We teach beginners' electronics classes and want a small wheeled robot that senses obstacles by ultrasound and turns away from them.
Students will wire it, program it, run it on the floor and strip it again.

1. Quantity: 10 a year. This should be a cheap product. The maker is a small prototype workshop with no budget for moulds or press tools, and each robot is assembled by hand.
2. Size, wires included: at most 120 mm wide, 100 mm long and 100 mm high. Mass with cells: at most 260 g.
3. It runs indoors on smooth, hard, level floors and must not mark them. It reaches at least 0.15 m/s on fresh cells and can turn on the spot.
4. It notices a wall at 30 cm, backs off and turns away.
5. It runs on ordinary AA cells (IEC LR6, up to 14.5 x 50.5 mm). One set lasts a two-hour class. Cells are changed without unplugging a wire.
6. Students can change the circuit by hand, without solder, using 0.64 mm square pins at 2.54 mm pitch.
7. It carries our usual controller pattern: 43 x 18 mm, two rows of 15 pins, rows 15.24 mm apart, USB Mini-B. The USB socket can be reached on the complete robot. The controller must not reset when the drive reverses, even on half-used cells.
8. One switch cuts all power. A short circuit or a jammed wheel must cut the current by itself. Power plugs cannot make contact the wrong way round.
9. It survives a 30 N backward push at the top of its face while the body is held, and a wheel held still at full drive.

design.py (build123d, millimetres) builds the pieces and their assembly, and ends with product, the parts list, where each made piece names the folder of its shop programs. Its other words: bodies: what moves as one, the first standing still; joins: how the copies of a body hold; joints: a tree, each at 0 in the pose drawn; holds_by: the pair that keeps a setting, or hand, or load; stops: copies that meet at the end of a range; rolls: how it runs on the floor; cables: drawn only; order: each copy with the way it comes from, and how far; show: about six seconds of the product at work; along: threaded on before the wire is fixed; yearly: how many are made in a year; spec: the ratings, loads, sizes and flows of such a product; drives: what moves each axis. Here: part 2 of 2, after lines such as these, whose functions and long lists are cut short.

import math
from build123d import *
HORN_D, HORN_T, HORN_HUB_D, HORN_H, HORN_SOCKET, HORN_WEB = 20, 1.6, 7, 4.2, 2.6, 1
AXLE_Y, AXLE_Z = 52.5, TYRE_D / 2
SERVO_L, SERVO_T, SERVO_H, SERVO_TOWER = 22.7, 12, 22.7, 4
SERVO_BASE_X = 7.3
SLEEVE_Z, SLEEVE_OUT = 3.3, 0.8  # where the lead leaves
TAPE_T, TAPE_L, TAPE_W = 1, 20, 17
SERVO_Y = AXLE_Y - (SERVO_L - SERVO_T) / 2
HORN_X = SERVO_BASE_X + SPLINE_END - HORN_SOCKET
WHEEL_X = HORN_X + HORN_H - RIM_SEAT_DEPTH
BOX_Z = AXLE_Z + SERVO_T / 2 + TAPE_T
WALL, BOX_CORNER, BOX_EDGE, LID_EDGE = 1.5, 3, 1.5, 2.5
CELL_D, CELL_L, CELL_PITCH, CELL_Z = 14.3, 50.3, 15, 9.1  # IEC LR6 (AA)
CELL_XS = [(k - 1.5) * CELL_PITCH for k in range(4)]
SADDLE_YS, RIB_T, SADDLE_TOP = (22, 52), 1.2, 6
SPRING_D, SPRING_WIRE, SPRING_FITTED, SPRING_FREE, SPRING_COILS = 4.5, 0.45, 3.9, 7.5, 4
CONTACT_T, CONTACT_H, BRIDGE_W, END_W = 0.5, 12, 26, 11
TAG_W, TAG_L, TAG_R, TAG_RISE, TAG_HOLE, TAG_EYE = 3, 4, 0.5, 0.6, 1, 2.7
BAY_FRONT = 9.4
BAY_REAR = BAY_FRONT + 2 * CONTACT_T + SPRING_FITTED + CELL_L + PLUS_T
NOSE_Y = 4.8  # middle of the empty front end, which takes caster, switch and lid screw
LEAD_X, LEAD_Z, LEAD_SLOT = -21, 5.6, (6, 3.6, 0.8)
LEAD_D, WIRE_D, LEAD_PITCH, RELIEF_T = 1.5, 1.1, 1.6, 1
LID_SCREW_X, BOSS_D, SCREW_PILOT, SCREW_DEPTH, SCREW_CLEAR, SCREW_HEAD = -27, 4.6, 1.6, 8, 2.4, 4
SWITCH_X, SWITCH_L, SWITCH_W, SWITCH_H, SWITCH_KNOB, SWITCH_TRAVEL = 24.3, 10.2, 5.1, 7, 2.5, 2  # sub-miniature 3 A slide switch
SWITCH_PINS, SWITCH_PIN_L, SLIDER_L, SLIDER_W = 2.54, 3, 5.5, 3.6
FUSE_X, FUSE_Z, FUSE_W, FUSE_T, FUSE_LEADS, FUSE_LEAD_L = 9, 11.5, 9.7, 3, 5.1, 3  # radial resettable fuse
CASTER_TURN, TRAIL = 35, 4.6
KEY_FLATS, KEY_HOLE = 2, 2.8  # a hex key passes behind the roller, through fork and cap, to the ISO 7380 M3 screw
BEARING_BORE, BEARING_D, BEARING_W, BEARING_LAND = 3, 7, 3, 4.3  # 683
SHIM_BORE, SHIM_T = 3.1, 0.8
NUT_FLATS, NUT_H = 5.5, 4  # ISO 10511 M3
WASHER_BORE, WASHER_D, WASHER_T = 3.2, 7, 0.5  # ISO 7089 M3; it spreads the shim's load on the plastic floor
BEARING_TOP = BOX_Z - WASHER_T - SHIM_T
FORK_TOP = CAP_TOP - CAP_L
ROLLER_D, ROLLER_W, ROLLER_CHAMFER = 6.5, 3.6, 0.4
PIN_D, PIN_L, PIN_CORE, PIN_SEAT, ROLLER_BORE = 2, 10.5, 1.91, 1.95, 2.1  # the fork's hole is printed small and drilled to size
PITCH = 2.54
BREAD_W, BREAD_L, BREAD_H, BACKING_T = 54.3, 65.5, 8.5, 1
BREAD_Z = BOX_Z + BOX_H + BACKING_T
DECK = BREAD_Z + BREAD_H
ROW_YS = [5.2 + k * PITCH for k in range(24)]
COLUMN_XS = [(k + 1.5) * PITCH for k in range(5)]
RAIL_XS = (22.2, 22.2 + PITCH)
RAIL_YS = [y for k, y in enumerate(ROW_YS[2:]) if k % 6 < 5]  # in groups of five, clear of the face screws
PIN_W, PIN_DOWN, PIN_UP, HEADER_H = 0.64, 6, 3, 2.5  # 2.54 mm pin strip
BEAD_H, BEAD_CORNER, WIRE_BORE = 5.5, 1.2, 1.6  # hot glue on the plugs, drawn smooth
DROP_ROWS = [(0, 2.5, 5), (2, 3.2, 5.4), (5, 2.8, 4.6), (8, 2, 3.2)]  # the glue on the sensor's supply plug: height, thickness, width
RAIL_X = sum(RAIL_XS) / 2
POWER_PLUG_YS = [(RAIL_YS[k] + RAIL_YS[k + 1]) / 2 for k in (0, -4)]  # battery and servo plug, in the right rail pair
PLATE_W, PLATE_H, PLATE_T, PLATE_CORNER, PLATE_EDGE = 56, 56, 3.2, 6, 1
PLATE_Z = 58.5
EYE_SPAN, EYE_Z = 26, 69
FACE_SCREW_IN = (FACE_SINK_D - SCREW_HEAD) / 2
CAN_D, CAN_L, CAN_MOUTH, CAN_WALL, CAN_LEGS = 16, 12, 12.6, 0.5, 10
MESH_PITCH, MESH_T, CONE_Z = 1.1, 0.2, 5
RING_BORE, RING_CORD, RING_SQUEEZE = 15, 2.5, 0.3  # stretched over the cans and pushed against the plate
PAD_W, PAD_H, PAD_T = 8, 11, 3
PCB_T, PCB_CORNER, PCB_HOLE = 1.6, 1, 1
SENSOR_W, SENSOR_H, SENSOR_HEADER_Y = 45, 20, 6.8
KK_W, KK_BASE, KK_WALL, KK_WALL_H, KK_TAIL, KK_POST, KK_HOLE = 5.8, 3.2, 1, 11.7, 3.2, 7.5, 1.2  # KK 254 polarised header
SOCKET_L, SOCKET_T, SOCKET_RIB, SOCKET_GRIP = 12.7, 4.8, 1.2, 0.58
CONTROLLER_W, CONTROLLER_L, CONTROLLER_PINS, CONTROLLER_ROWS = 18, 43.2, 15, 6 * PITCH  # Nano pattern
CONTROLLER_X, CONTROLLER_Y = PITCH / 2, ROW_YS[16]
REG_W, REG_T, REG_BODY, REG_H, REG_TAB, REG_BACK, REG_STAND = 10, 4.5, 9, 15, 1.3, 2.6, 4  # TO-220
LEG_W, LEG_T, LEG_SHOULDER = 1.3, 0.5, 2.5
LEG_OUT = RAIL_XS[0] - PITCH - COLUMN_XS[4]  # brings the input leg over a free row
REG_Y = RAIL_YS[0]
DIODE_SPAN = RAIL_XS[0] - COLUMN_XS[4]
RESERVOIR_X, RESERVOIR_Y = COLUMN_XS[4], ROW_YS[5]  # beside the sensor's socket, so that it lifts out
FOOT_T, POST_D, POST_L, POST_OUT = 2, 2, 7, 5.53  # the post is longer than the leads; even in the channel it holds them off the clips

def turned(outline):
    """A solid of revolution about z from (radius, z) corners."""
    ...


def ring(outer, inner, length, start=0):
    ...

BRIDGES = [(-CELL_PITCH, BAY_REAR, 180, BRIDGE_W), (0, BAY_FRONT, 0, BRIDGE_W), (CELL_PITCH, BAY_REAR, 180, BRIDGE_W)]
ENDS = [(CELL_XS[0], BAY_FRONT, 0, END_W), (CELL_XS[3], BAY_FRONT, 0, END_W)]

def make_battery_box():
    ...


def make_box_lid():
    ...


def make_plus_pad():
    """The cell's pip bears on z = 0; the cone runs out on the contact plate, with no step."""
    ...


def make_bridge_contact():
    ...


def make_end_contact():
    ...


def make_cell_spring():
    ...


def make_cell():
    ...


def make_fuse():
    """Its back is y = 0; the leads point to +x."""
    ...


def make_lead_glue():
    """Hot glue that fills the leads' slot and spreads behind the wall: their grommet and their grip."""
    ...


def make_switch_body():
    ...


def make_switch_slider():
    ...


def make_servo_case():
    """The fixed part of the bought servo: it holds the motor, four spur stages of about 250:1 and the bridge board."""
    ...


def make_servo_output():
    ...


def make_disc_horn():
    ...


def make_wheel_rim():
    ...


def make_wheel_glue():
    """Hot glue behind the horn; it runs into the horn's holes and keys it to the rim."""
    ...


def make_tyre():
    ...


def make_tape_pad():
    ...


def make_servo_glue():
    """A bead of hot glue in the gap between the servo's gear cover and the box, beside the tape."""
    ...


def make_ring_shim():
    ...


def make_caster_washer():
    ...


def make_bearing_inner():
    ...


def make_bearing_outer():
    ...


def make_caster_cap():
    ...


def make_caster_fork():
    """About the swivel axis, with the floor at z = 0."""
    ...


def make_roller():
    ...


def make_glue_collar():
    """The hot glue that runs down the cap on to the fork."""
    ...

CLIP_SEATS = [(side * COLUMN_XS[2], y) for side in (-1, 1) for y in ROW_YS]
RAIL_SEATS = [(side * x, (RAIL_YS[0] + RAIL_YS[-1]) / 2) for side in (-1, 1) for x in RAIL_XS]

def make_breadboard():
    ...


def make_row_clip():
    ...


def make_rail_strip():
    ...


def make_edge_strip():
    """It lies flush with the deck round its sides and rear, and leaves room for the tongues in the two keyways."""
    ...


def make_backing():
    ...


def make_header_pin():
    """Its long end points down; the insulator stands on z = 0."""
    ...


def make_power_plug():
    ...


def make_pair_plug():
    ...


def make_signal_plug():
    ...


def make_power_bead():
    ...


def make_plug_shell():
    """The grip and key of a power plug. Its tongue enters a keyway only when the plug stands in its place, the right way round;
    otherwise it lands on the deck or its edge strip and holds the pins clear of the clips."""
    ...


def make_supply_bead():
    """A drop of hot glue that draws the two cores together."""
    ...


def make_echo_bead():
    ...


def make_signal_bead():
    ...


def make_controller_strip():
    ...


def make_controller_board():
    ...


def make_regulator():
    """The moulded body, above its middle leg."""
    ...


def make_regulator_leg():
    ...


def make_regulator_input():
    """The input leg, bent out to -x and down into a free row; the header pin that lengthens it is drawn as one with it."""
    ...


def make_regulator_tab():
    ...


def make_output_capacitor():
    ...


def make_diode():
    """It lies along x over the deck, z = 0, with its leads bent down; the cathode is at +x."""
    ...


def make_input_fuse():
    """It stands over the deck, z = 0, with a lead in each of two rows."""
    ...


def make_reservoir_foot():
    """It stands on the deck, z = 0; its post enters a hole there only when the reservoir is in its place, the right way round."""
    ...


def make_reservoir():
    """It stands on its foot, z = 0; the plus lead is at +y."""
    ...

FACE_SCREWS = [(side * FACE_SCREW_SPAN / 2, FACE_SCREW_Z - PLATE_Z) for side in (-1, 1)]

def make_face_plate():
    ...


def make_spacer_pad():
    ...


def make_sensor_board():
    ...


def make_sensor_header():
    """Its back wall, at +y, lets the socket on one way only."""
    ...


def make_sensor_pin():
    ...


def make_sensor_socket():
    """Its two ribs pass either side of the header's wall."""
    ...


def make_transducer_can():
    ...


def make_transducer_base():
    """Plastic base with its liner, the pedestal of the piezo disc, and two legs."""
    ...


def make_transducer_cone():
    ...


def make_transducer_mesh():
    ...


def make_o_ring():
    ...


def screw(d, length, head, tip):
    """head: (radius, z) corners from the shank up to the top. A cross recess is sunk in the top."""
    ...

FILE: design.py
def sunk_screw(length):
    return screw(2, length, [(1, -1), (SCREW_HEAD / 2, 0)], (0.9, 2.4))


def make_lid_screw():
    return sunk_screw(8)


def make_face_screw():
    return sunk_screw(10)


def make_horn_screw():
    return screw(2, 6, [(1, 0), (1.9, 0), (1.9, 0.96), (1.3, 1.66)], (0.8, 1.6))


def make_caster_screw():
    top = 1.65
    with BuildPart() as part:
        add(turned([(0, -12), (1.15, -12), (1.5, -11.64), (1.5, 0), (2.85, 0), (2.85, 0.25), (2.6, 0.66), (1.2, top), (0, top)]))
        with BuildSketch(Plane.XY.offset(top)):
            RegularPolygon(KEY_FLATS / 2, 6, major_radius=False)
        extrude(amount=-1.1, mode=Mode.SUBTRACT)
    return part.part


def make_caster_nut():
    with BuildPart() as nut:
        with BuildSketch():
            RegularPolygon(NUT_FLATS / 2, 6, major_radius=False)
            Circle(BEARING_BORE / 2, mode=Mode.SUBTRACT)
        extrude(amount=NUT_H - 1)
        add(ring(NUT_FLATS - 0.2, BEARING_BORE, 1, NUT_H - 1))
    return nut.part


def make_roller_pin():
    r = PIN_D / 2
    return turned([(0, 0), (r - 0.2, 0), (r, 0.2), (r, PIN_L - 0.2), (r - 0.2, PIN_L), (0, PIN_L)])


# ---------------------------------------------------------------- places

def facing(origin, z_dir, x_dir):
    return Plane(origin, x_dir, z_dir).location


def contact_place(x, y, turn, width):
    return Location((x, y, BOX_Z + CELL_Z), turn) * facing((0, 0, 0), (0, 1, 0), (-1, 0, 0))


def shaft_place(side, x):
    return facing((side * x, AXLE_Y, AXLE_Z), (side, 0, 0), (0, -1, 0))


def eye_place(side, y):
    return facing((side * EYE_SPAN / 2, y, EYE_Z), (0, -1, 0), (1, 0, 0))


SIDES = (1, -1)  # left, right
ON_BOX = Pos(0, 0, BOX_Z)
# The minus end of each cell, where its spring sits
SPRING_PLACES = [facing((x, y + way * CONTACT_T, BOX_Z + CELL_Z), (0, way, 0), (1, 0, 0)) for x, (y, way) in zip(CELL_XS, [(BAY_FRONT, 1), (BAY_REAR, -1)] * 2)]
SWIVEL = Location((0, NOSE_Y, 0), CASTER_TURN)
ROLLER_PLACE = SWIVEL * facing((0, -TRAIL, ROLLER_D / 2), (1, 0, 0), (0, 1, 0))
BEARING_Z = BEARING_TOP - BEARING_W
SENSOR_PLACE = facing((0, PAD_T, EYE_Z), (0, 1, 0), (-1, 0, 0))
PLATE_PLACE = facing((0, 0, PLATE_Z), (0, -1, 0), (1, 0, 0))
BATTERY_PLUG, SERVO_PLUG = (Pos(-RAIL_X, y, DECK) for y in POWER_PLUG_YS)
SUPPLY_PLUG = Location((RAIL_X, RAIL_YS[5], DECK), 90)
ECHO_PLUG = Pos(COLUMN_XS[4], (ROW_YS[16] + ROW_YS[17]) / 2, DECK)  # pins D5 and D6
SIGNAL_PLUGS = [Pos(COLUMN_XS[4], y, DECK) for y in ROW_YS[21:23]]  # pins D10 and D11
ON_PLUG = Pos(0, 0, HEADER_H)
CONTROLLER_STRIPS = [Pos(CONTROLLER_X + side * CONTROLLER_ROWS / 2, CONTROLLER_Y, DECK) for side in SIDES]
SENSOR_HEADER = SENSOR_PLACE * Pos(0, SENSOR_HEADER_Y, PCB_T)
REGULATOR_PLACE = Pos(RAIL_XS[0], REG_Y, DECK + REG_STAND)
# The diode leads from the 6 V rail to a free row behind the face. A jumper joins that to the row of the reservoir's plus lead,
# from which the input fuse leads to the regulator's row
FEED_Y, PLUS_Y, RETURN_Y = ROW_YS[5], RESERVOIR_Y - PITCH, RESERVOIR_Y + PITCH
DIODE_PLACE = Pos(DIODE_SPAN / 2 - RAIL_XS[0], FEED_Y, DECK)
RESERVOIR_PLACE = Location((RESERVOIR_X, RESERVOIR_Y, DECK), 180)
INPUT_FUSE_PLACE = Pos(COLUMN_XS[1], (REG_Y + PLUS_Y) / 2, DECK)
# Every header: its place, and its pins across and along
HEADERS = {
    "Controller strip-1": (CONTROLLER_STRIPS[0], 1, CONTROLLER_PINS), "Controller strip-2": (CONTROLLER_STRIPS[1], 1, CONTROLLER_PINS),
    "Power plug-1": (BATTERY_PLUG, 2, 2), "Power plug-2": (SERVO_PLUG, 2, 2), "Pair plug-1": (SUPPLY_PLUG, 1, 2), "Pair plug-2": (ECHO_PLUG, 1, 2),
    "Signal plug-1": (SIGNAL_PLUGS[0], 1, 1), "Signal plug-2": (SIGNAL_PLUGS[1], 1, 1),
}
PINS = [(header, place * spot) for header, (place, across, along) in HEADERS.items() for spot in GridLocations(PITCH, PITCH, across, along)]

if __name__ == "__main__":
    bridge, end_contact, spring, plus_pad, cell = make_bridge_contact(), make_end_contact(), make_cell_spring(), make_plus_pad(), make_cell()
    servo_case, servo_output, horn, horn_screw = make_servo_case(), make_servo_output(), make_disc_horn(), make_horn_screw()
    rim, tyre, tape, servo_glue, wheel_glue = make_wheel_rim(), make_tyre(), make_tape_pad(), make_servo_glue(), make_wheel_glue()
    shim, face_screw, clip, rail = make_ring_shim(), make_face_screw(), make_row_clip(), make_rail_strip()
    can, base, cone, mesh, o_ring = make_transducer_can(), make_transducer_base(), make_transducer_cone(), make_transducer_mesh(), make_o_ring()
    strip, power_plug, pair_plug, signal_plug = make_controller_strip(), make_power_plug(), make_pair_plug(), make_signal_plug()
    pin, sensor_pin, leg = make_header_pin(), make_sensor_pin(), make_regulator_leg()
    shell, power_bead, signal_bead = make_plug_shell(), make_power_bead(), make_signal_bead()
    assembly = Compound(children=[
        ON_BOX * make_battery_box(),  # Battery box-1
        ON_BOX * make_box_lid(),  # Box lid-1
        facing((LID_SCREW_X, NOSE_Y, BOX_Z), (0, 0, -1), (1, 0, 0)) * make_lid_screw(),  # Lid screw-1
        *[contact_place(*seat) * bridge for seat in BRIDGES],  # Bridge contact
        *[contact_place(*seat) * end_contact for seat in ENDS],  # End contact
        *[place * spring for place in SPRING_PLACES],  # Cell spring
        *[place * Pos(0, 0, SPRING_FITTED) * cell for place in SPRING_PLACES],  # Cell
        *[place * Pos(0, 0, SPRING_FITTED + CELL_L) * plus_pad for place in SPRING_PLACES],  # Plus pad
        Pos(FUSE_X, BAY_FRONT - RIB_T, BOX_Z + FUSE_Z) * make_fuse(),  # Fuse-1
        Pos(LEAD_X, 0, BOX_Z + LEAD_Z) * make_lead_glue(),  # Lead glue-1
        Pos(SWITCH_X, NOSE_Y, BOX_Z + WALL) * make_switch_body(),  # Switch body-1
        Pos(SWITCH_X - SWITCH_TRAVEL / 2, NOSE_Y, BOX_Z + WALL) * make_switch_slider(),  # Switch slider-1
        *[Pos(side * (SERVO_BASE_X + 1 + TAPE_W / 2), SERVO_Y, BOX_Z - TAPE_T) * tape for side in SIDES],  # Tape pad
        *[Pos(side * (SERVO_BASE_X + SERVO_H - 2), SERVO_Y, BOX_Z - TAPE_T) * servo_glue for side in SIDES],  # Servo glue
        *[shaft_place(side, SERVO_BASE_X) * servo_case for side in SIDES],  # Servo case
        *[shaft_place(side, SERVO_BASE_X) * servo_output for side in SIDES],  # Servo output
        *[shaft_place(side, HORN_X) * horn for side in SIDES],  # Disc horn
        *[shaft_place(side, HORN_X + HORN_SOCKET + HORN_WEB) * horn_screw for side in SIDES],  # Horn screw
        *[shaft_place(side, WHEEL_X) * rim for side in SIDES],  # Wheel rim
        *[shaft_place(side, WHEEL_X) * wheel_glue for side in SIDES],  # Wheel glue
        *[shaft_place(side, WHEEL_X) * tyre for side in SIDES],  # Tyre
        Pos(0, NOSE_Y, BOX_Z + WALL) * make_caster_nut(),  # Caster nut-1
        *[Pos(0, NOSE_Y, z) * shim for z in (BEARING_TOP, BEARING_Z - SHIM_T)],  # Ring shim
        Pos(0, NOSE_Y, BOX_Z - WASHER_T) * make_caster_washer(),  # Caster washer-1
        Pos(0, NOSE_Y, BEARING_Z) * make_bearing_inner(),  # Bearing inner ring-1
        Pos(0, NOSE_Y, BEARING_Z) * make_bearing_outer(),  # Bearing outer ring-1
        facing((0, NOSE_Y, BEARING_Z - SHIM_T), (0, 0, -1), (1, 0, 0)) * make_caster_screw(),  # Caster screw-1
        SWIVEL * Pos(0, 0, FORK_TOP) * make_caster_cap(),  # Caster cap-1
        SWIVEL * Pos(0, 0, FORK_TOP) * make_glue_collar(),  # Glue collar-1
        SWIVEL * make_caster_fork(),  # Caster fork-1
        ROLLER_PLACE * make_roller(),  # Roller-1
        ROLLER_PLACE * Pos(0, 0, -PIN_L / 2) * make_roller_pin(),  # Roller pin-1
        Pos(0, BREAD_L / 2, BREAD_Z - BACKING_T) * make_backing(),  # Backing-1
        Pos(0, 0, BREAD_Z) * make_breadboard(),  # Breadboard-1
        Pos(0, 0, BREAD_Z) * make_edge_strip(),  # Edge strip-1
        *[Pos(x, y, BREAD_Z) * clip for x, y in CLIP_SEATS],  # Row clip
        *[Location((x, y, BREAD_Z), 90) * rail for x, y in RAIL_SEATS],  # Rail strip
        *[place * pin for _, place in PINS],  # Header pin
        *[place * strip for place in CONTROLLER_STRIPS],  # Controller strip
        Pos(CONTROLLER_X, CONTROLLER_Y, DECK + HEADER_H) * make_controller_board(),  # Controller board-1
        REGULATOR_PLACE * make_regulator(),  # Regulator-1
        REGULATOR_PLACE * Pos(0, REG_BACK, REG_BODY) * make_regulator_tab(),  # Regulator tab-1
        *[REGULATOR_PLACE * Pos(x, 0, 0) * leg for x in (0, PITCH)],  # Regulator leg
        REGULATOR_PLACE * Pos(-PITCH, 0, 0) * make_regulator_input(),  # Regulator input-1
        REGULATOR_PLACE * Pos(PITCH / 2, LEG_T / 2, -LEG_SHOULDER / 2) * make_output_capacitor(),  # Output capacitor-1
        DIODE_PLACE * make_diode(),  # Diode-1
        INPUT_FUSE_PLACE * make_input_fuse(),  # Input fuse-1
        RESERVOIR_PLACE * make_reservoir_foot(),  # Reservoir foot-1
        RESERVOIR_PLACE * Pos(0, 0, FOOT_T) * make_reservoir(),  # Reservoir capacitor-1
        *[place * power_plug for place in (BATTERY_PLUG, SERVO_PLUG)],  # Power plug
        *[place * shell for place in (BATTERY_PLUG, SERVO_PLUG)],  # Plug shell
        *[place * ON_PLUG * power_bead for place in (BATTERY_PLUG, SERVO_PLUG)],  # Power bead
        *[place * pair_plug for place in (SUPPLY_PLUG, ECHO_PLUG)],  # Pair plug
        SUPPLY_PLUG * ON_PLUG * make_supply_bead(),  # Supply bead-1
        ECHO_PLUG * ON_PLUG * make_echo_bead(),  # Echo bead-1
        *[place * signal_plug for place in SIGNAL_PLUGS],  # Signal plug
        *[place * ON_PLUG * signal_bead for place in SIGNAL_PLUGS],  # Signal bead
        PLATE_PLACE * make_face_plate(),  # Face plate-1
        *[PLATE_PLACE * Pos(x, y, PLATE_T - FACE_SCREW_IN) * face_screw for x, y in FACE_SCREWS],  # Face screw
        SENSOR_PLACE * Pos(0, 0, -PAD_T) * make_spacer_pad(),  # Spacer pad-1
        SENSOR_PLACE * make_sensor_board(),  # Sensor board-1
        SENSOR_HEADER * make_sensor_header(),  # Sensor header-1
        *[SENSOR_HEADER * spot * sensor_pin for spot in GridLocations(PITCH, 0, 4, 1)],  # Sensor pin
        SENSOR_HEADER * Pos(0, 0, KK_BASE) * make_sensor_socket(),  # Sensor socket-1
        *[eye_place(side, PAD_T) * can for side in SIDES],  # Transducer can
        *[eye_place(side, PAD_T) * base for side in SIDES],  # Transducer base
        *[eye_place(side, PAD_T - CONE_Z) * cone for side in SIDES],  # Transducer cone
        *[eye_place(side, PAD_T - CAN_L + CAN_WALL + MESH_T) * mesh for side in SIDES],  # Transducer mesh
        *[eye_place(side, RING_SQUEEZE - PLATE_T - RING_CORD / 2) * o_ring for side in SIDES],  # O-ring
    ])


# ---------------------------------------------------------------- product

def made(folder, material, finish, **more):
    return {"folder": folder, "material": material, "finish": finish, **more}


def bought(name, finish, material, grams, **more):
    return {"bought": name, "finish": finish, "material": material, "grams": grams, **more}


def copies(name, count):
    return [f"{name}-{k + 1}" for k in range(count)]


def put(names, way=(0, 0, 1), travel=25):
    return {"put": names.split(", ") if isinstance(names, str) else names, "from": list(way), "travel": travel}


def pins_of(*headers):
    return [f"Header pin-{k + 1}" for k, (header, _) in enumerate(PINS) if header in headers]


def clip_under(place):
    """The clip or rail strip that grips a pin at this place."""
    x, y, _ = place.position
    if abs(x) > COLUMN_XS[-1] + PITCH:
        return min(zip(RAILS, RAIL_SEATS), key=lambda rail: abs(rail[1][0] - x))[0]
    return min(zip(CLIPS, CLIP_SEATS), key=lambda clip: math.dist(clip[1], (x, y)))[0]


def poured(names):
    return {"put": names, "in_place": "poured"}


SERVO = "continuous-rotation micro servo 9 g, 4.8 to 6 V, 130 rpm, 1.5 kg cm"
SWITCH = "sub-miniature slide switch, SPDT, silver contacts, 28 V DC 3 A"
BREADBOARD = "solderless breadboard, 400 points, 2 A, each strip a bronze spring clip, adhesive back"  # sawn to 24 rows, drilled for the face screws and the reservoir's post, two keyways filed
KEYED_HEADER = "polarised header KK 254, 4 pins, 3 A"
TRANSDUCER = "ultrasonic transducer 40 kHz, 16 mm"
REGULATOR = "low-dropout regulator LF50CV, TO-220, 5 V 0.5 A"
PIN_STRIP = "snap-off pin header, 2.54 mm, 3 A"
HOT_GLUE = "hot-melt glue, EVA resin"
BELOW, FRONT, REAR = (0, 0, -1), (0, -1, 0), (0, 1, 0)
CLIPS, RAILS = copies("Row clip", len(CLIP_SEATS)), copies("Rail strip", len(RAIL_SEATS))
SENSOR_PINS = copies("Sensor pin", 4)
BEADS = {"Supply bead-1": "Pair plug-1", "Echo bead-1": "Pair plug-2", "Signal bead-1": "Signal plug-1", "Signal bead-2": "Signal plug-2"}
SPRING_SEATS = ["End contact-1", "Bridge contact-1", "Bridge contact-2", "Bridge contact-3"]
PLUS_SEATS = [*SPRING_SEATS[1:], "End contact-2"]
WHEELS = (("left wheel", 1, 1), ("right wheel", 2, -1))
ROLLER_AXIS = [math.cos(math.radians(CASTER_TURN)), math.sin(math.radians(CASTER_TURN)), 0]


def wire(d, colour, *points):
    """A wire on the frame through points; at each it heads from the one before to the one after."""
    points = [Vector(p) for p in points]
    steps = [(b - a).normalized() for a, b in zip(points, points[1:])]
    ways = [(a + b).normalized() for a, b in zip(steps[:1] + steps, steps + steps[-1:])]
    return {"d": d, "finish": f"{colour} plastic", "through": [["frame", list(p), list(w)] for p, w in zip(points, ways)]}


def from_hole(x, y):
    """A jumper's end in a breadboard clip."""
    return [(x, y, DECK + rise) for rise in (-3.5, -1.5, 0.5)]


def to_pin(x, y):
    """A wire's end on a plug's pin."""
    return [(x, y, DECK + HEADER_H + BEAD_H + 0.5), (x, y, DECK + HEADER_H + PIN_UP)]


def to_supply_pin(side):
    """A wire's end on the inner (-1) or outer (1) pin of the sensor's supply plug, through its drop of glue."""
    top = DECK + HEADER_H + DROP_ROWS[-1][0]
    return [(RAIL_X + side * WIRE_D / 2, RAIL_YS[5], top), (RAIL_X + side * PITCH / 2, RAIL_YS[5], DECK + HEADER_H + PIN_UP)]


def through_wall(level):
    """The upper (1) or lower (-1) battery lead, slanting out through the front wall."""
    return [(LEAD_X - 1 + y, y, BOX_Z + LEAD_Z + level * LEAD_PITCH / 2) for y in (3.5, 2.5, 0, -1)]


def from_socket(pin):
    x, y = (1.5 - pin) * PITCH, PAD_T + PCB_T + KK_BASE + SOCKET_L
    return [(x, y + out, EYE_Z + SENSOR_HEADER_Y) for out in (KK_POST - SOCKET_L, 0, 2)]


def from_servo(side, core):
    """Core -1, 0 or 1 of a servo's lead, from its sleeve up the back of the box."""
    x, z, lane = side * (SERVO_BASE_X + SLEEVE_Z), AXLE_Z + 1.3 * core, 3 * side - 12 + 1.5 * core
    return [(x, AXLE_Y + SERVO_T / 2 + SLEEVE_OUT, z), (x, 64, z), (x - side + core, 71.5 - core, z + 5), ((x + lane) / 2 + core, 73.5 - core, 31), (lane, 73.5 - core, 45)]


RED, PINK, BLACK, ORANGE, BROWN, WHITE, BLUE = "#b8242c", "#c8606a", "black", "#e0782c", "#5a3220", "#e6dcd8", "#2c3f8c"
TAG_Y, TAG_Z = BAY_FRONT - TAG_R - TAG_EYE, BOX_Z + CELL_Z + CONTACT_H / 2 + TAG_RISE + TAG_R
FUSE_ENDS = [(FUSE_X + FUSE_W / 2 + FUSE_LEAD_L, BAY_FRONT - RIB_T - FUSE_T / 2, BOX_Z + FUSE_Z + side * FUSE_LEADS / 2) for side in (-1, 1)]
SWITCH_Z = BOX_Z + WALL + SWITCH_H + SWITCH_PIN_L

# 6 V rail: four AA cells, through the resettable fuse and the 3 A slide switch, which is the stop and cuts both drives. Red and black
#   leads of 24 AWG bring it to the keyed battery plug in the right rail pair, two pins to a pole. It gives 0.35 A on the move, 1.5 A
#   as both servos start and 2.6 A for a moment as both reverse (fresh cells; cells, springs, fuse and switch have 1.15 ohm).
#   Against a wall the tyres slip at a tenth of the stall torque; that, or turning away again and again, takes 0.52 A for long.
#   The fuse holds 0.65 A (0.53 A at 40 C) and trips by 1.3 A: two jammed wheels draw 1.5 A, one 1.0 A; on half-used cells 1.2 and 0.85 A.
# 5 V rail: the 6 V rail charges the 2200 uF reservoir through a Schottky diode, so that the servos can't draw it down. The reservoir
#   feeds the regulator in the left rail pair (rated 0.5 A) through a fuse of its own, which holds 0.2 A, trips by 0.4 A and has up to
#   4.4 ohm. The regulator has 10 uF on its legs and feeds the controller's +5V pin and the sensor, 45 mA together.
#   Through a reversal the rail keeps 4.3 V on fresh cells, 3.3 V on half-used ones and 2.8 V at 1.2 V a cell;
#   both boards run at 8 MHz and work from 3 V.
# Left and right servo: each has its own bridge; power from the keyed servo plug on the 6 V rail, pulses from D10 and D11 (orange).
# Sensor: by a polarised socket; supply from the left rail pair (pink, white), trigger from D5 (blue), echo to D6 (red). No brakes, encoders or fans.
# To change the cells: take out the lid screw, lift the lid's front, draw it off its hooks and tip it to the right; all plugs stay in.
CABLES = [
    # Plus contact to fuse, fuse to switch, switch to battery plug, battery plug to minus contact
    wire(WIRE_D, RED, (CELL_XS[3], TAG_Y, TAG_Z - WIRE_D / 2), (19, 6.5, 36.3), FUSE_ENDS[1]),
    wire(WIRE_D, RED, FUSE_ENDS[0], (18.5, 6.3, 31.2), (SWITCH_X - SWITCH_PINS, NOSE_Y + 0.5, SWITCH_Z - 1)),
    wire(LEAD_D, RED, (SWITCH_X, NOSE_Y, SWITCH_Z), (22, 4.5, 34.3), (18, 4.3, 34.2), (10.5, 4.3, 33), (0, 4.3, 31.5), (-13.5, 6, 28.5), *through_wall(1), (-26.5, -3, 28.5), (-32, -3, 31),
         (-36.5, -1.5, 34), (-38.5, 1, 38), (-38, 4, 43), (-36.5, 8, 50), (-35, 12, 60), (-32.5, 13, 65), (-28, 13, 66.5), (-23.5, 12.5, 63.5),
         *to_pin(-RAIL_XS[0], RAIL_YS[1])),
    wire(LEAD_D, BLACK, (CELL_XS[0], TAG_Y, TAG_Z - LEAD_D / 2), (-16, 7, 37), (-9, 7, 35.5), (-7, 7, 31), (-9.5, 7, 26.5), (-13.5, 6.5, 25),
         *through_wall(-1), (-27.5, -3, 26.5), (-35.5, -2, 28), (-41.5, 0, 31), (-44, 3, 37), (-42, 7, 44.5), (-39, 9, 53), (-37.5, 10, 61), (-35, 10, 65.5),
         (-30.5, 10, 67), (-26, 10, 64.5), *to_pin(-RAIL_XS[1], RAIL_YS[0])),
    # In the battery plug each lead runs on to the second pin of its pole
    *[wire(WIRE_D, colour, *[(-x, y, DECK + HEADER_H + PIN_UP) for y in RAIL_YS[:2]]) for x, colour in zip(RAIL_XS, (RED, BLACK))],
    # Jumpers: diode to reservoir and input fuse, ground to reservoir, reservoir to the left ground rail, 5 V and ground to the controller's +5V and GND pins
    wire(WIRE_D, RED, *from_hole(-COLUMN_XS[1], FEED_Y), (-4.7, 17.5, 54.3), (-1.3, 16.6, 55.8), (2.1, 15.8, 54.3), *from_hole(COLUMN_XS[0], PLUS_Y)[::-1]),
    wire(WIRE_D, BLACK, *from_hole(-RAIL_XS[1], RAIL_YS[4]), (-21, 22.5, 56), (-11, 22.8, 56), (-0.5, 21.7, 54.5), *from_hole(COLUMN_XS[0], RETURN_Y)[::-1]),
    wire(WIRE_D, BLACK, *from_hole(COLUMN_XS[1], RETURN_Y), (7.5, 22.3, 54.3), (10.5, 24.3, 56), (14.5, 24.7, 56), (18.5, 23.5, 55.5), (21, 21.6, 54),
         *from_hole(RAIL_XS[0], RAIL_YS[4])[::-1]),
    wire(WIRE_D, RED, *from_hole(RAIL_XS[1], RAIL_YS[7]), (21, 29.5, 56.5), (9, 26.5, 57.5), (-2, 25, 57.5), (-9.5, 32.5, 56.5), *from_hole(-COLUMN_XS[3], ROW_YS[12])[::-1]),
    wire(WIRE_D, BLACK, *from_hole(-RAIL_XS[1], RAIL_YS[7]), (-23, 30.5, 54.5), (-19.5, 30.5, 56), (-15.5, 30.5, 54.5),
         *from_hole(-COLUMN_XS[4], ROW_YS[10])[::-1]),
    # Sensor: 5 V, trigger, echo, ground
    wire(WIRE_D, PINK, *from_socket(3), (-2, 36, 76), (3, 48.5, 71), (5.5, 56, 64), (6, 64, 62), (9.5, 67, 62.5), (13, 66, 64.5), (15, 61, 67),
         (18.5, 45, 71.5), (22, 33, 73), (23.8, 27, 70), (24, 25.5, 64), *to_supply_pin(1)),
    wire(WIRE_D, BLUE, *from_socket(2), (-0.5, 29, 73), (3, 34, 69), (8.5, 37, 69), (12.5, 40, 68), (14, 44, 63.5), *to_pin(COLUMN_XS[4], ROW_YS[16])),
    wire(WIRE_D, RED, *from_socket(1), (2.5, 28, 74.5), (8, 33, 68), (10.5, 37.5, 65), (11.5, 44, 64.5), (13.5, 47.5, 61.5), *to_pin(COLUMN_XS[4], ROW_YS[17])),
    wire(WIRE_D, WHITE, *from_socket(0), (4, 35, 76), (7.5, 41, 74), (13, 40.5, 73.5), (19, 34, 75), (22.5, 26.5, 73), (23, 25, 66.5),
         *to_supply_pin(-1)),
    # Left servo: ground, 6 V, signal
    wire(WIRE_D, BROWN, *from_servo(1, -1), (-13, 71, 58), (-18, 65, 66), (-23.5, 60, 64), *to_pin(-RAIL_XS[1], RAIL_YS[-3])),
    wire(WIRE_D, RED, *from_servo(1, 0), (-11, 71, 56), (-16, 65, 63.5), (-21, 60, 62.5), *to_pin(-RAIL_XS[0], RAIL_YS[-3])),
    wire(WIRE_D, ORANGE, *from_servo(1, 1), (-7, 70, 56), (-2, 59, 62.5), (1, 49, 65.5), (3.5, 45, 73.5), (6.5, 47, 77.5), (9.5, 53, 79), (10, 61, 77.5),
         (10.5, 68, 73), (10, 67.5, 68.5), (10, 63, 65.5), (13, 59, 62.5), *to_pin(COLUMN_XS[4], ROW_YS[21])),
    # Right servo: ground, 6 V, signal; the signal core is left long and lies in a coil
    wire(WIRE_D, BROWN, *from_servo(-1, -1), (-22, 69, 53.5), (-30.5, 63.5, 62.5), (-30, 59, 65), (-26, 56, 63), *to_pin(-RAIL_XS[1], RAIL_YS[-4])),
    wire(WIRE_D, RED, *from_servo(-1, 0), (-16, 68, 55), (-13, 60, 61.5), (-16.5, 56, 64), (-20.5, 55.5, 62.5), *to_pin(-RAIL_XS[0], RAIL_YS[-4])),
    wire(WIRE_D, ORANGE, *from_servo(-1, 1), (-9, 69, 54), (-1, 64, 60), (4, 58, 68), (5, 59, 73), (6, 64, 74.5), (6.5, 69, 71.5), (6.5, 68, 66.5),
         (6.5, 61, 65), (6.5, 52, 67), (6.5, 49, 71.5), (7.5, 51, 75.5), (9.5, 56.5, 75.5), (12, 63, 73), (12.5, 68, 69.5), (14, 68, 65.5), (15, 64.5, 62.5),
         *to_pin(COLUMN_XS[4], ROW_YS[22])),
]

product = {
    "name": "A small ultrasonic obstacle-avoiding robot",
    "yearly": 10,
    "pieces": {
        "Battery box": made("battery_box", "PA12", "black plastic"),
        "Box lid": made("box_lid", "PA12", "black plastic"),
        "Bridge contact": made("bridge_contact", "brass C260", "nickel"),
        "End contact": made("end_contact", "brass C260", "nickel"),
        "Plus pad": made("plus_pad", "brass C360", "nickel"),
        "Cell spring": made("cell_spring", "spring steel", "nickel"),
        "Tape pad": made("tape_pad", "foam", "grey foam"),
        "Wheel rim": made("wheel_rim", "ABS", "black plastic"),
        "Tyre": made("tyre", "TPU", "black rubber"),
        "Ring shim": made("ring_shim", "brass C360", "brass"),
        "Caster cap": made("caster_cap", "ABS", "black plastic"),
        "Caster fork": made("caster_fork", "PA12", "#7d7264 plastic"),
        "Roller": made("roller", "acetal (POM)", "#6f645a plastic"),
        "Plug shell": made("plug_shell", "PA12", "black plastic"),
        "Edge strip": made("edge_strip", "PA12", "black plastic"),
        "Reservoir foot": made("reservoir_foot", "PA12", "black plastic"),
        "Controller board": made("controller_board", "FR4", "blue"),
        "Sensor board": made("sensor_board", "FR4", "blue"),
        "Face plate": made("face_plate", "ABS", "white plastic"),
        "Spacer pad": made("spacer_pad", "felt", "black felt"),
        "Cell": {"bought": "CELL AA", "grams": 23},
        "Breadboard": bought(BREADBOARD, "#efe9d8 plastic", "ABS", 20),
        "Row clip": bought(BREADBOARD, "nickel", "phosphor bronze", 0.27, flexible=True),
        "Rail strip": bought(BREADBOARD, "nickel", "phosphor bronze", 1.2, flexible=True),
        "Backing": bought(BREADBOARD, "#e6e0cc foam", "foam", 0.4),
        "Fuse": bought("resettable fuse MF-R065, 60 V, holds 0.65 A, trips at 1.3 A", "yellow plastic", "epoxy", 0.3),
        "Input fuse": bought("resettable fuse MF-R020, 60 V, holds 0.2 A, trips at 0.4 A", "yellow plastic", "epoxy", 0.2),
        "Diode": bought("Schottky diode 1N5817, 20 V 1 A", "black plastic", "epoxy", 0.3),
        "Reservoir capacitor": bought("electrolytic capacitor 2200 uF 10 V, 10 x 20", "#20242c plastic", "aluminium", 2.5),
        "Output capacitor": bought("tantalum capacitor 10 uF 16 V, case A, ESR 3 ohm", "black plastic", "tin", 0.03),
        "Switch body": bought(SWITCH, "steel", "steel", 1.2),
        "Switch slider": bought(SWITCH, "black plastic", "PA6", 0.1),
        "Servo case": bought(SERVO, "#121e78 plastic", "PC", 8.6),  # the case is translucent
        "Servo output": bought(SERVO, "white plastic", "acetal (POM)", 0.4),
        "Disc horn": bought("servo disc horn 20 mm, 21T", "white plastic", "PA6", 0.6),
        "Horn screw": {"bought": "TAPPING 2x6"},
        "Lid screw": {"bought": "WOOD 2x8"},
        "Face screw": {"bought": "WOOD 2x10"},
        "Caster screw": {"bought": "ISO7380 M3x12"},
        "Caster nut": {"bought": "ISO10511 M3"},
        "Caster washer": {"bought": "ISO7089 M3"},
        "Bearing inner ring": {"bought": "BEARING 683"},
        "Bearing outer ring": {"bought": "BEARING 683"},
        "Roller pin": bought("axle pin 2 x 10.5, its last 3 mm knurled to 2.2", "steel", "stainless steel 303", 0.3),  # drawn without its knurl
        "O-ring": {"bought": "ORING 15x2.5", "finish": "black rubber"},
        "Transducer can": bought(TRANSDUCER, "aluminium", "aluminium", 0.8),
        "Transducer base": bought(TRANSDUCER, "black plastic", "PBT-GF30", 1.1),
        "Transducer cone": bought(TRANSDUCER, "aluminium", "aluminium", 0.2),
        "Transducer mesh": bought(TRANSDUCER, "black plastic", "PA6", 0.05),
        "Regulator": bought(REGULATOR, "black plastic", "epoxy", 1.2),
        "Regulator tab": bought(REGULATOR, "#5a5c5a", "copper", 0.6),
        "Regulator leg": bought(REGULATOR, "tin", "copper", 0.04),
        "Regulator input": bought(REGULATOR, "tin", "copper", 0.05),  # with a header pin soldered to its end
        "Header pin": bought(PIN_STRIP, "brass", "brass", 0.04),
        "Controller strip": bought(PIN_STRIP, "black plastic", "PBT-GF30", 0.3),
        "Sensor header": bought(KEYED_HEADER, "black plastic", "PA6", 0.3),
        "Sensor pin": bought(KEYED_HEADER, "tin", "brass", 0.05),
        "Power plug": bought(PIN_STRIP, "black plastic", "PBT-GF30", 0.08),
        "Pair plug": bought(PIN_STRIP, "black plastic", "PBT-GF30", 0.04),
        "Signal plug": bought(PIN_STRIP, "black plastic", "PBT-GF30", 0.02),
        "Sensor socket": bought("polarised crimp socket KK 254, 4 ways, 3 A", "black plastic", "PA6", 0.7),
        "Power bead": bought(HOT_GLUE, "#8c8a84 plastic", "resin", 0.1),
        "Supply bead": bought(HOT_GLUE, "#5a1e18 plastic", "resin", 0.05),
        "Echo bead": bought(HOT_GLUE, "#66645c plastic", "resin", 0.05),
        "Signal bead": bought(HOT_GLUE, "#8a6040 plastic", "resin", 0.03),
        "Wheel glue": bought(HOT_GLUE, "#8c8a84 plastic", "resin", 0.2),
        "Lead glue": bought(HOT_GLUE, "#242424 plastic", "resin", 0.05),
        "Servo glue": bought(HOT_GLUE, "#55585a plastic", "resin", 0.07),
        "Glue collar": bought(HOT_GLUE, "#3c3e40 plastic", "resin", 0.2),
    },
    "bodies": {
        "frame": ["Battery box-1"],
        **{name: [f"{piece}-{k}" for piece in ("Servo output", "Disc horn", "Horn screw", "Wheel rim", "Wheel glue", "Tyre")] for name, k, _ in WHEELS},
        "caster": ["Bearing outer ring-1", "Caster cap-1", "Glue collar-1", "Caster fork-1", "Roller pin-1"],
        "roller": ["Roller-1"],
        "slider": ["Switch slider-1"],
    },
    "joins": [
        ["Box lid-1", "Battery box-1", "snap"],
        *[[part, "Battery box-1", "snap"] for part in ("End contact-1", *PLUS_SEATS, *copies("Servo case", 2))],
        *[[pad, seat, "solder"] for pad, seat in zip(copies("Plus pad", 4), PLUS_SEATS)],
        *[[spring, seat, "solder"] for spring, seat in zip(copies("Cell spring", 4), SPRING_SEATS)],
        *[[part, "Battery box-1", "glue"] for part in ("Switch body-1", "Fuse-1", "Lead glue-1")],
        *[[f"{layer}-{k}", other, "glue"] for k in (1, 2) for layer in ("Tape pad", "Servo glue") for other in ("Battery box-1", f"Servo case-{k}")],
        *[[f"Disc horn-{k}", f"Wheel rim-{k}", how] for k in (1, 2) for how in ("press", "glue")],
        *[[f"Wheel glue-{k}", f"{other}-{k}", "glue"] for k in (1, 2) for other in ("Wheel rim", "Disc horn")],
        *[[f"Tyre-{k}", f"Wheel rim-{k}", "press"] for k in (1, 2)],  # stretched over the rim's swell
        ["Bearing outer ring-1", "Caster cap-1", "press"],
        ["Caster cap-1", "Caster fork-1", "glue"],
        ["Glue collar-1", "Caster fork-1", "glue"],
        ["Roller pin-1", "Caster fork-1", "press"],
        ["Backing-1", "Box lid-1", "glue"],
        ["Backing-1", "Breadboard-1", "glue"],
        ["Edge strip-1", "Breadboard-1", "glue"],
        *[[strip, "Backing-1", "glue"] for strip in CLIPS + RAILS],
        *[[pin, "Controller board-1", "solder"] for pin in pins_of(*copies("Controller strip", 2))],
        *[[f"Header pin-{k + 1}", clip_under(place), "clamp"] for k, (_, place) in enumerate(PINS)],
        *[[f"Regulator leg-{k + 1}", clip_under(REGULATOR_PLACE * Pos(k * PITCH, 0, 0)), "clamp"] for k in (0, 1)],
        ["Regulator input-1", clip_under(REGULATOR_PLACE * Pos(-PITCH - LEG_OUT, 0, 0)), "clamp"],
        *[["Input fuse-1", clip_under(INPUT_FUSE_PLACE * Pos(0, side * PITCH, 0)), "clamp"] for side in SIDES],
        *[["Output capacitor-1", leg, "solder"] for leg in copies("Regulator leg", 2)],
        *[["Diode-1", clip_under(DIODE_PLACE * Pos(side * DIODE_SPAN / 2, 0, 0)), "clamp"] for side in SIDES],
        *[["Reservoir capacitor-1", clip_under(RESERVOIR_PLACE * Pos(0, side * PITCH, 0)), "clamp"] for side in SIDES],
        ["Reservoir capacitor-1", "Reservoir foot-1", "glue"],
        *[[f"Power bead-{k}", f"{part}-{k}", "glue"] for k in (1, 2) for part in ("Power plug", "Plug shell")],
        *[[bead, plug, "glue"] for bead, plug in BEADS.items()],
        ["Face plate-1", "Breadboard-1", "glue"],
        ["Spacer pad-1", "Face plate-1", "glue"],
        ["Spacer pad-1", "Sensor board-1", "glue"],
        *[[pin, "Sensor board-1", "solder"] for pin in SENSOR_PINS],
        *[["Sensor socket-1", pin, "press"] for pin in SENSOR_PINS],  # its crimp contacts grip by spring
        *[[f"Transducer base-{k}", "Sensor board-1", "solder"] for k in (1, 2)],
        *[[f"O-ring-{k}", f"Transducer can-{k}", "press"] for k in (1, 2)],  # stretched on
    ],
    "joints": [
        *[{"name": name, "type": "hinge", "on": "frame", "moves": name, "at": [side * HORN_X, AXLE_Y, AXLE_Z], "axis": [1, 0, 0]} for name, _, side in WHEELS],
        {"name": "swivel", "type": "hinge", "on": "frame", "moves": "caster", "at": [0, NOSE_Y, BEARING_Z + BEARING_W / 2], "axis": [0, 0, 1]},
        {"name": "roller", "type": "hinge", "on": "caster", "moves": "roller", "at": list(ROLLER_PLACE.position), "axis": ROLLER_AXIS},
        {"name": "power switch", "type": "slide", "on": "frame", "moves": "slider", "at": [SWITCH_X, NOSE_Y, BOX_Z + WALL], "axis": [1, 0, 0],
         "range": [0, SWITCH_TRAVEL], "holds_by": ["Switch slider-1", "Switch body-1"]},
    ],
    "stops": [{"joint": "power switch", "at": end, "between": ["Switch slider-1", "Switch body-1"]} for end in (0, SWITCH_TRAVEL)],
    "drives": [{"joint": name, "by": [f"Servo case-{k}", f"Servo output-{k}"], "rated": 0.05, "peak": 0.147, "speed": 780} for name, k, _ in WHEELS],
    "rolls": {"along": [0, -1, 0], "wheels": [["left wheel", "Tyre-1"], ["right wheel", "Tyre-2"], ["roller", "Roller-1"]]},
    "cables": CABLES,

    "order": [
        {"put": ["Battery box-1"]},
        put("Switch body-1, Switch slider-1"),
        put("Fuse-1"),
        *[step for k, seat in enumerate(["End contact-1", *PLUS_SEATS]) for step in (
            {"group": seat.lower(), "steps": [{"put": [seat]}, put([f"Cell spring-{k + 1}"] * (k < 4) + [f"Plus pad-{k}"] * (k > 0), FRONT if k % 2 else REAR, 10)]},
            put(f"@{seat.lower()}"))],
        poured(["Lead glue-1"]),
        put("Caster nut-1"),
        # On the bench the bearing is pressed into the cap by its outer ring, over the screw; the hex key then drives that through the fork
        {"group": "caster", "steps": [
            {"put": ["Caster cap-1"]}, put("Caster screw-1"), put("Ring shim-2"), put("Bearing inner ring-1, Bearing outer ring-1"),
            {"group": "fork", "steps": [{"put": ["Caster fork-1"]}, put("Roller-1", BELOW), put("Roller pin-1", ROLLER_AXIS)]},
            put("@fork", BELOW), poured(["Glue collar-1"]), put("Ring shim-1"), put("Caster washer-1")]},
        put("@caster", BELOW),
        put(copies("Tape pad", 2), BELOW),
        *[put(f"Servo case-{k}, Servo output-{k}", BELOW) for k in (1, 2)],
        poured(copies("Servo glue", 2)),
        *[step for name, k, side in WHEELS for step in (
            {"group": name, "steps": [{"put": [f"Wheel rim-{k}"]}, put(f"Disc horn-{k}", (-side, 0, 0)), poured([f"Wheel glue-{k}"]), put(f"Tyre-{k}", (side, 0, 0))]},
            put(f"@{name}", (side, 0, 0)), put(f"Horn screw-{k}", (side, 0, 0)))],
        put(copies("Cell", 4)),
        put("Box lid-1"),
        put("Lid screw-1", BELOW),
        put(["Breadboard-1", *CLIPS, *RAILS, "Backing-1"]),
        put("Edge strip-1", REAR),
        {"group": "controller", "steps": [{"put": ["Controller board-1"]}, *[put([strip, *pins_of(strip)], BELOW, 12) for strip in copies("Controller strip", 2)]]},
        put("@controller"),
        {"group": "regulator", "steps": [put("Regulator-1, Regulator tab-1, Regulator leg-1, Regulator leg-2, Regulator input-1"), put("Output capacitor-1", REAR, 10)]},
        put("@regulator"),
        put("Diode-1, Input fuse-1"),
        {"group": "reservoir", "steps": [{"put": ["Reservoir foot-1"]}, put("Reservoir capacitor-1")]},
        put("@reservoir"),
        *[step for k in (1, 2) for step in (
            {"group": f"power plug {k}", "steps": [{"put": [f"Power plug-{k}", *pins_of(f"Power plug-{k}")]}, put(f"Plug shell-{k}"), poured([f"Power bead-{k}"])]},
            put(f"@power plug {k}"))],
        *[step for bead, plug in BEADS.items() for step in (put([plug, *pins_of(plug)]), poured([bead]))],
        {"group": "face", "steps": [
            {"put": ["Sensor board-1"]}, put(["Sensor header-1", *SENSOR_PINS], REAR),
            *[put([f"Transducer {part}-{k}" for part in ("can", "base", "cone", "mesh")], FRONT) for k in (1, 2)],
            put("Spacer pad-1", FRONT), put("Face plate-1", FRONT), put(copies("O-ring", 2), FRONT)]},
        put("@face", FRONT),
        put(copies("Face screw", 2), FRONT),
        put("Sensor socket-1", REAR),
    ],
    "show": [
        {"move": {"roll": 15, "swivel": 180 - CASTER_TURN}, "seconds": 0.7},
        {"move": {"roll": 130}, "seconds": 1.5, "steady": True},
        {"move": {"roll": 115, "swivel": -CASTER_TURN}, "seconds": 0.7},
        {"move": {"roll": 30}, "seconds": 1.2},
        {"move": {"roll": 45, "swivel": -180 - CASTER_TURN}, "seconds": 0.7},
        {"move": {"roll": 130}, "seconds": 1.2},
    ],
    "spec": {"grams": 225, "volts": 6, "loads": [{"on": "Face plate-1", "newtons": 30, "way": [0, 1, 0], "at": [0, -PLATE_T, PLATE_Z + PLATE_H / 2 - 2]},
                                                 *[{"joint": name, "newton_metres": 0.147} for name, *_ in WHEELS]]},
}
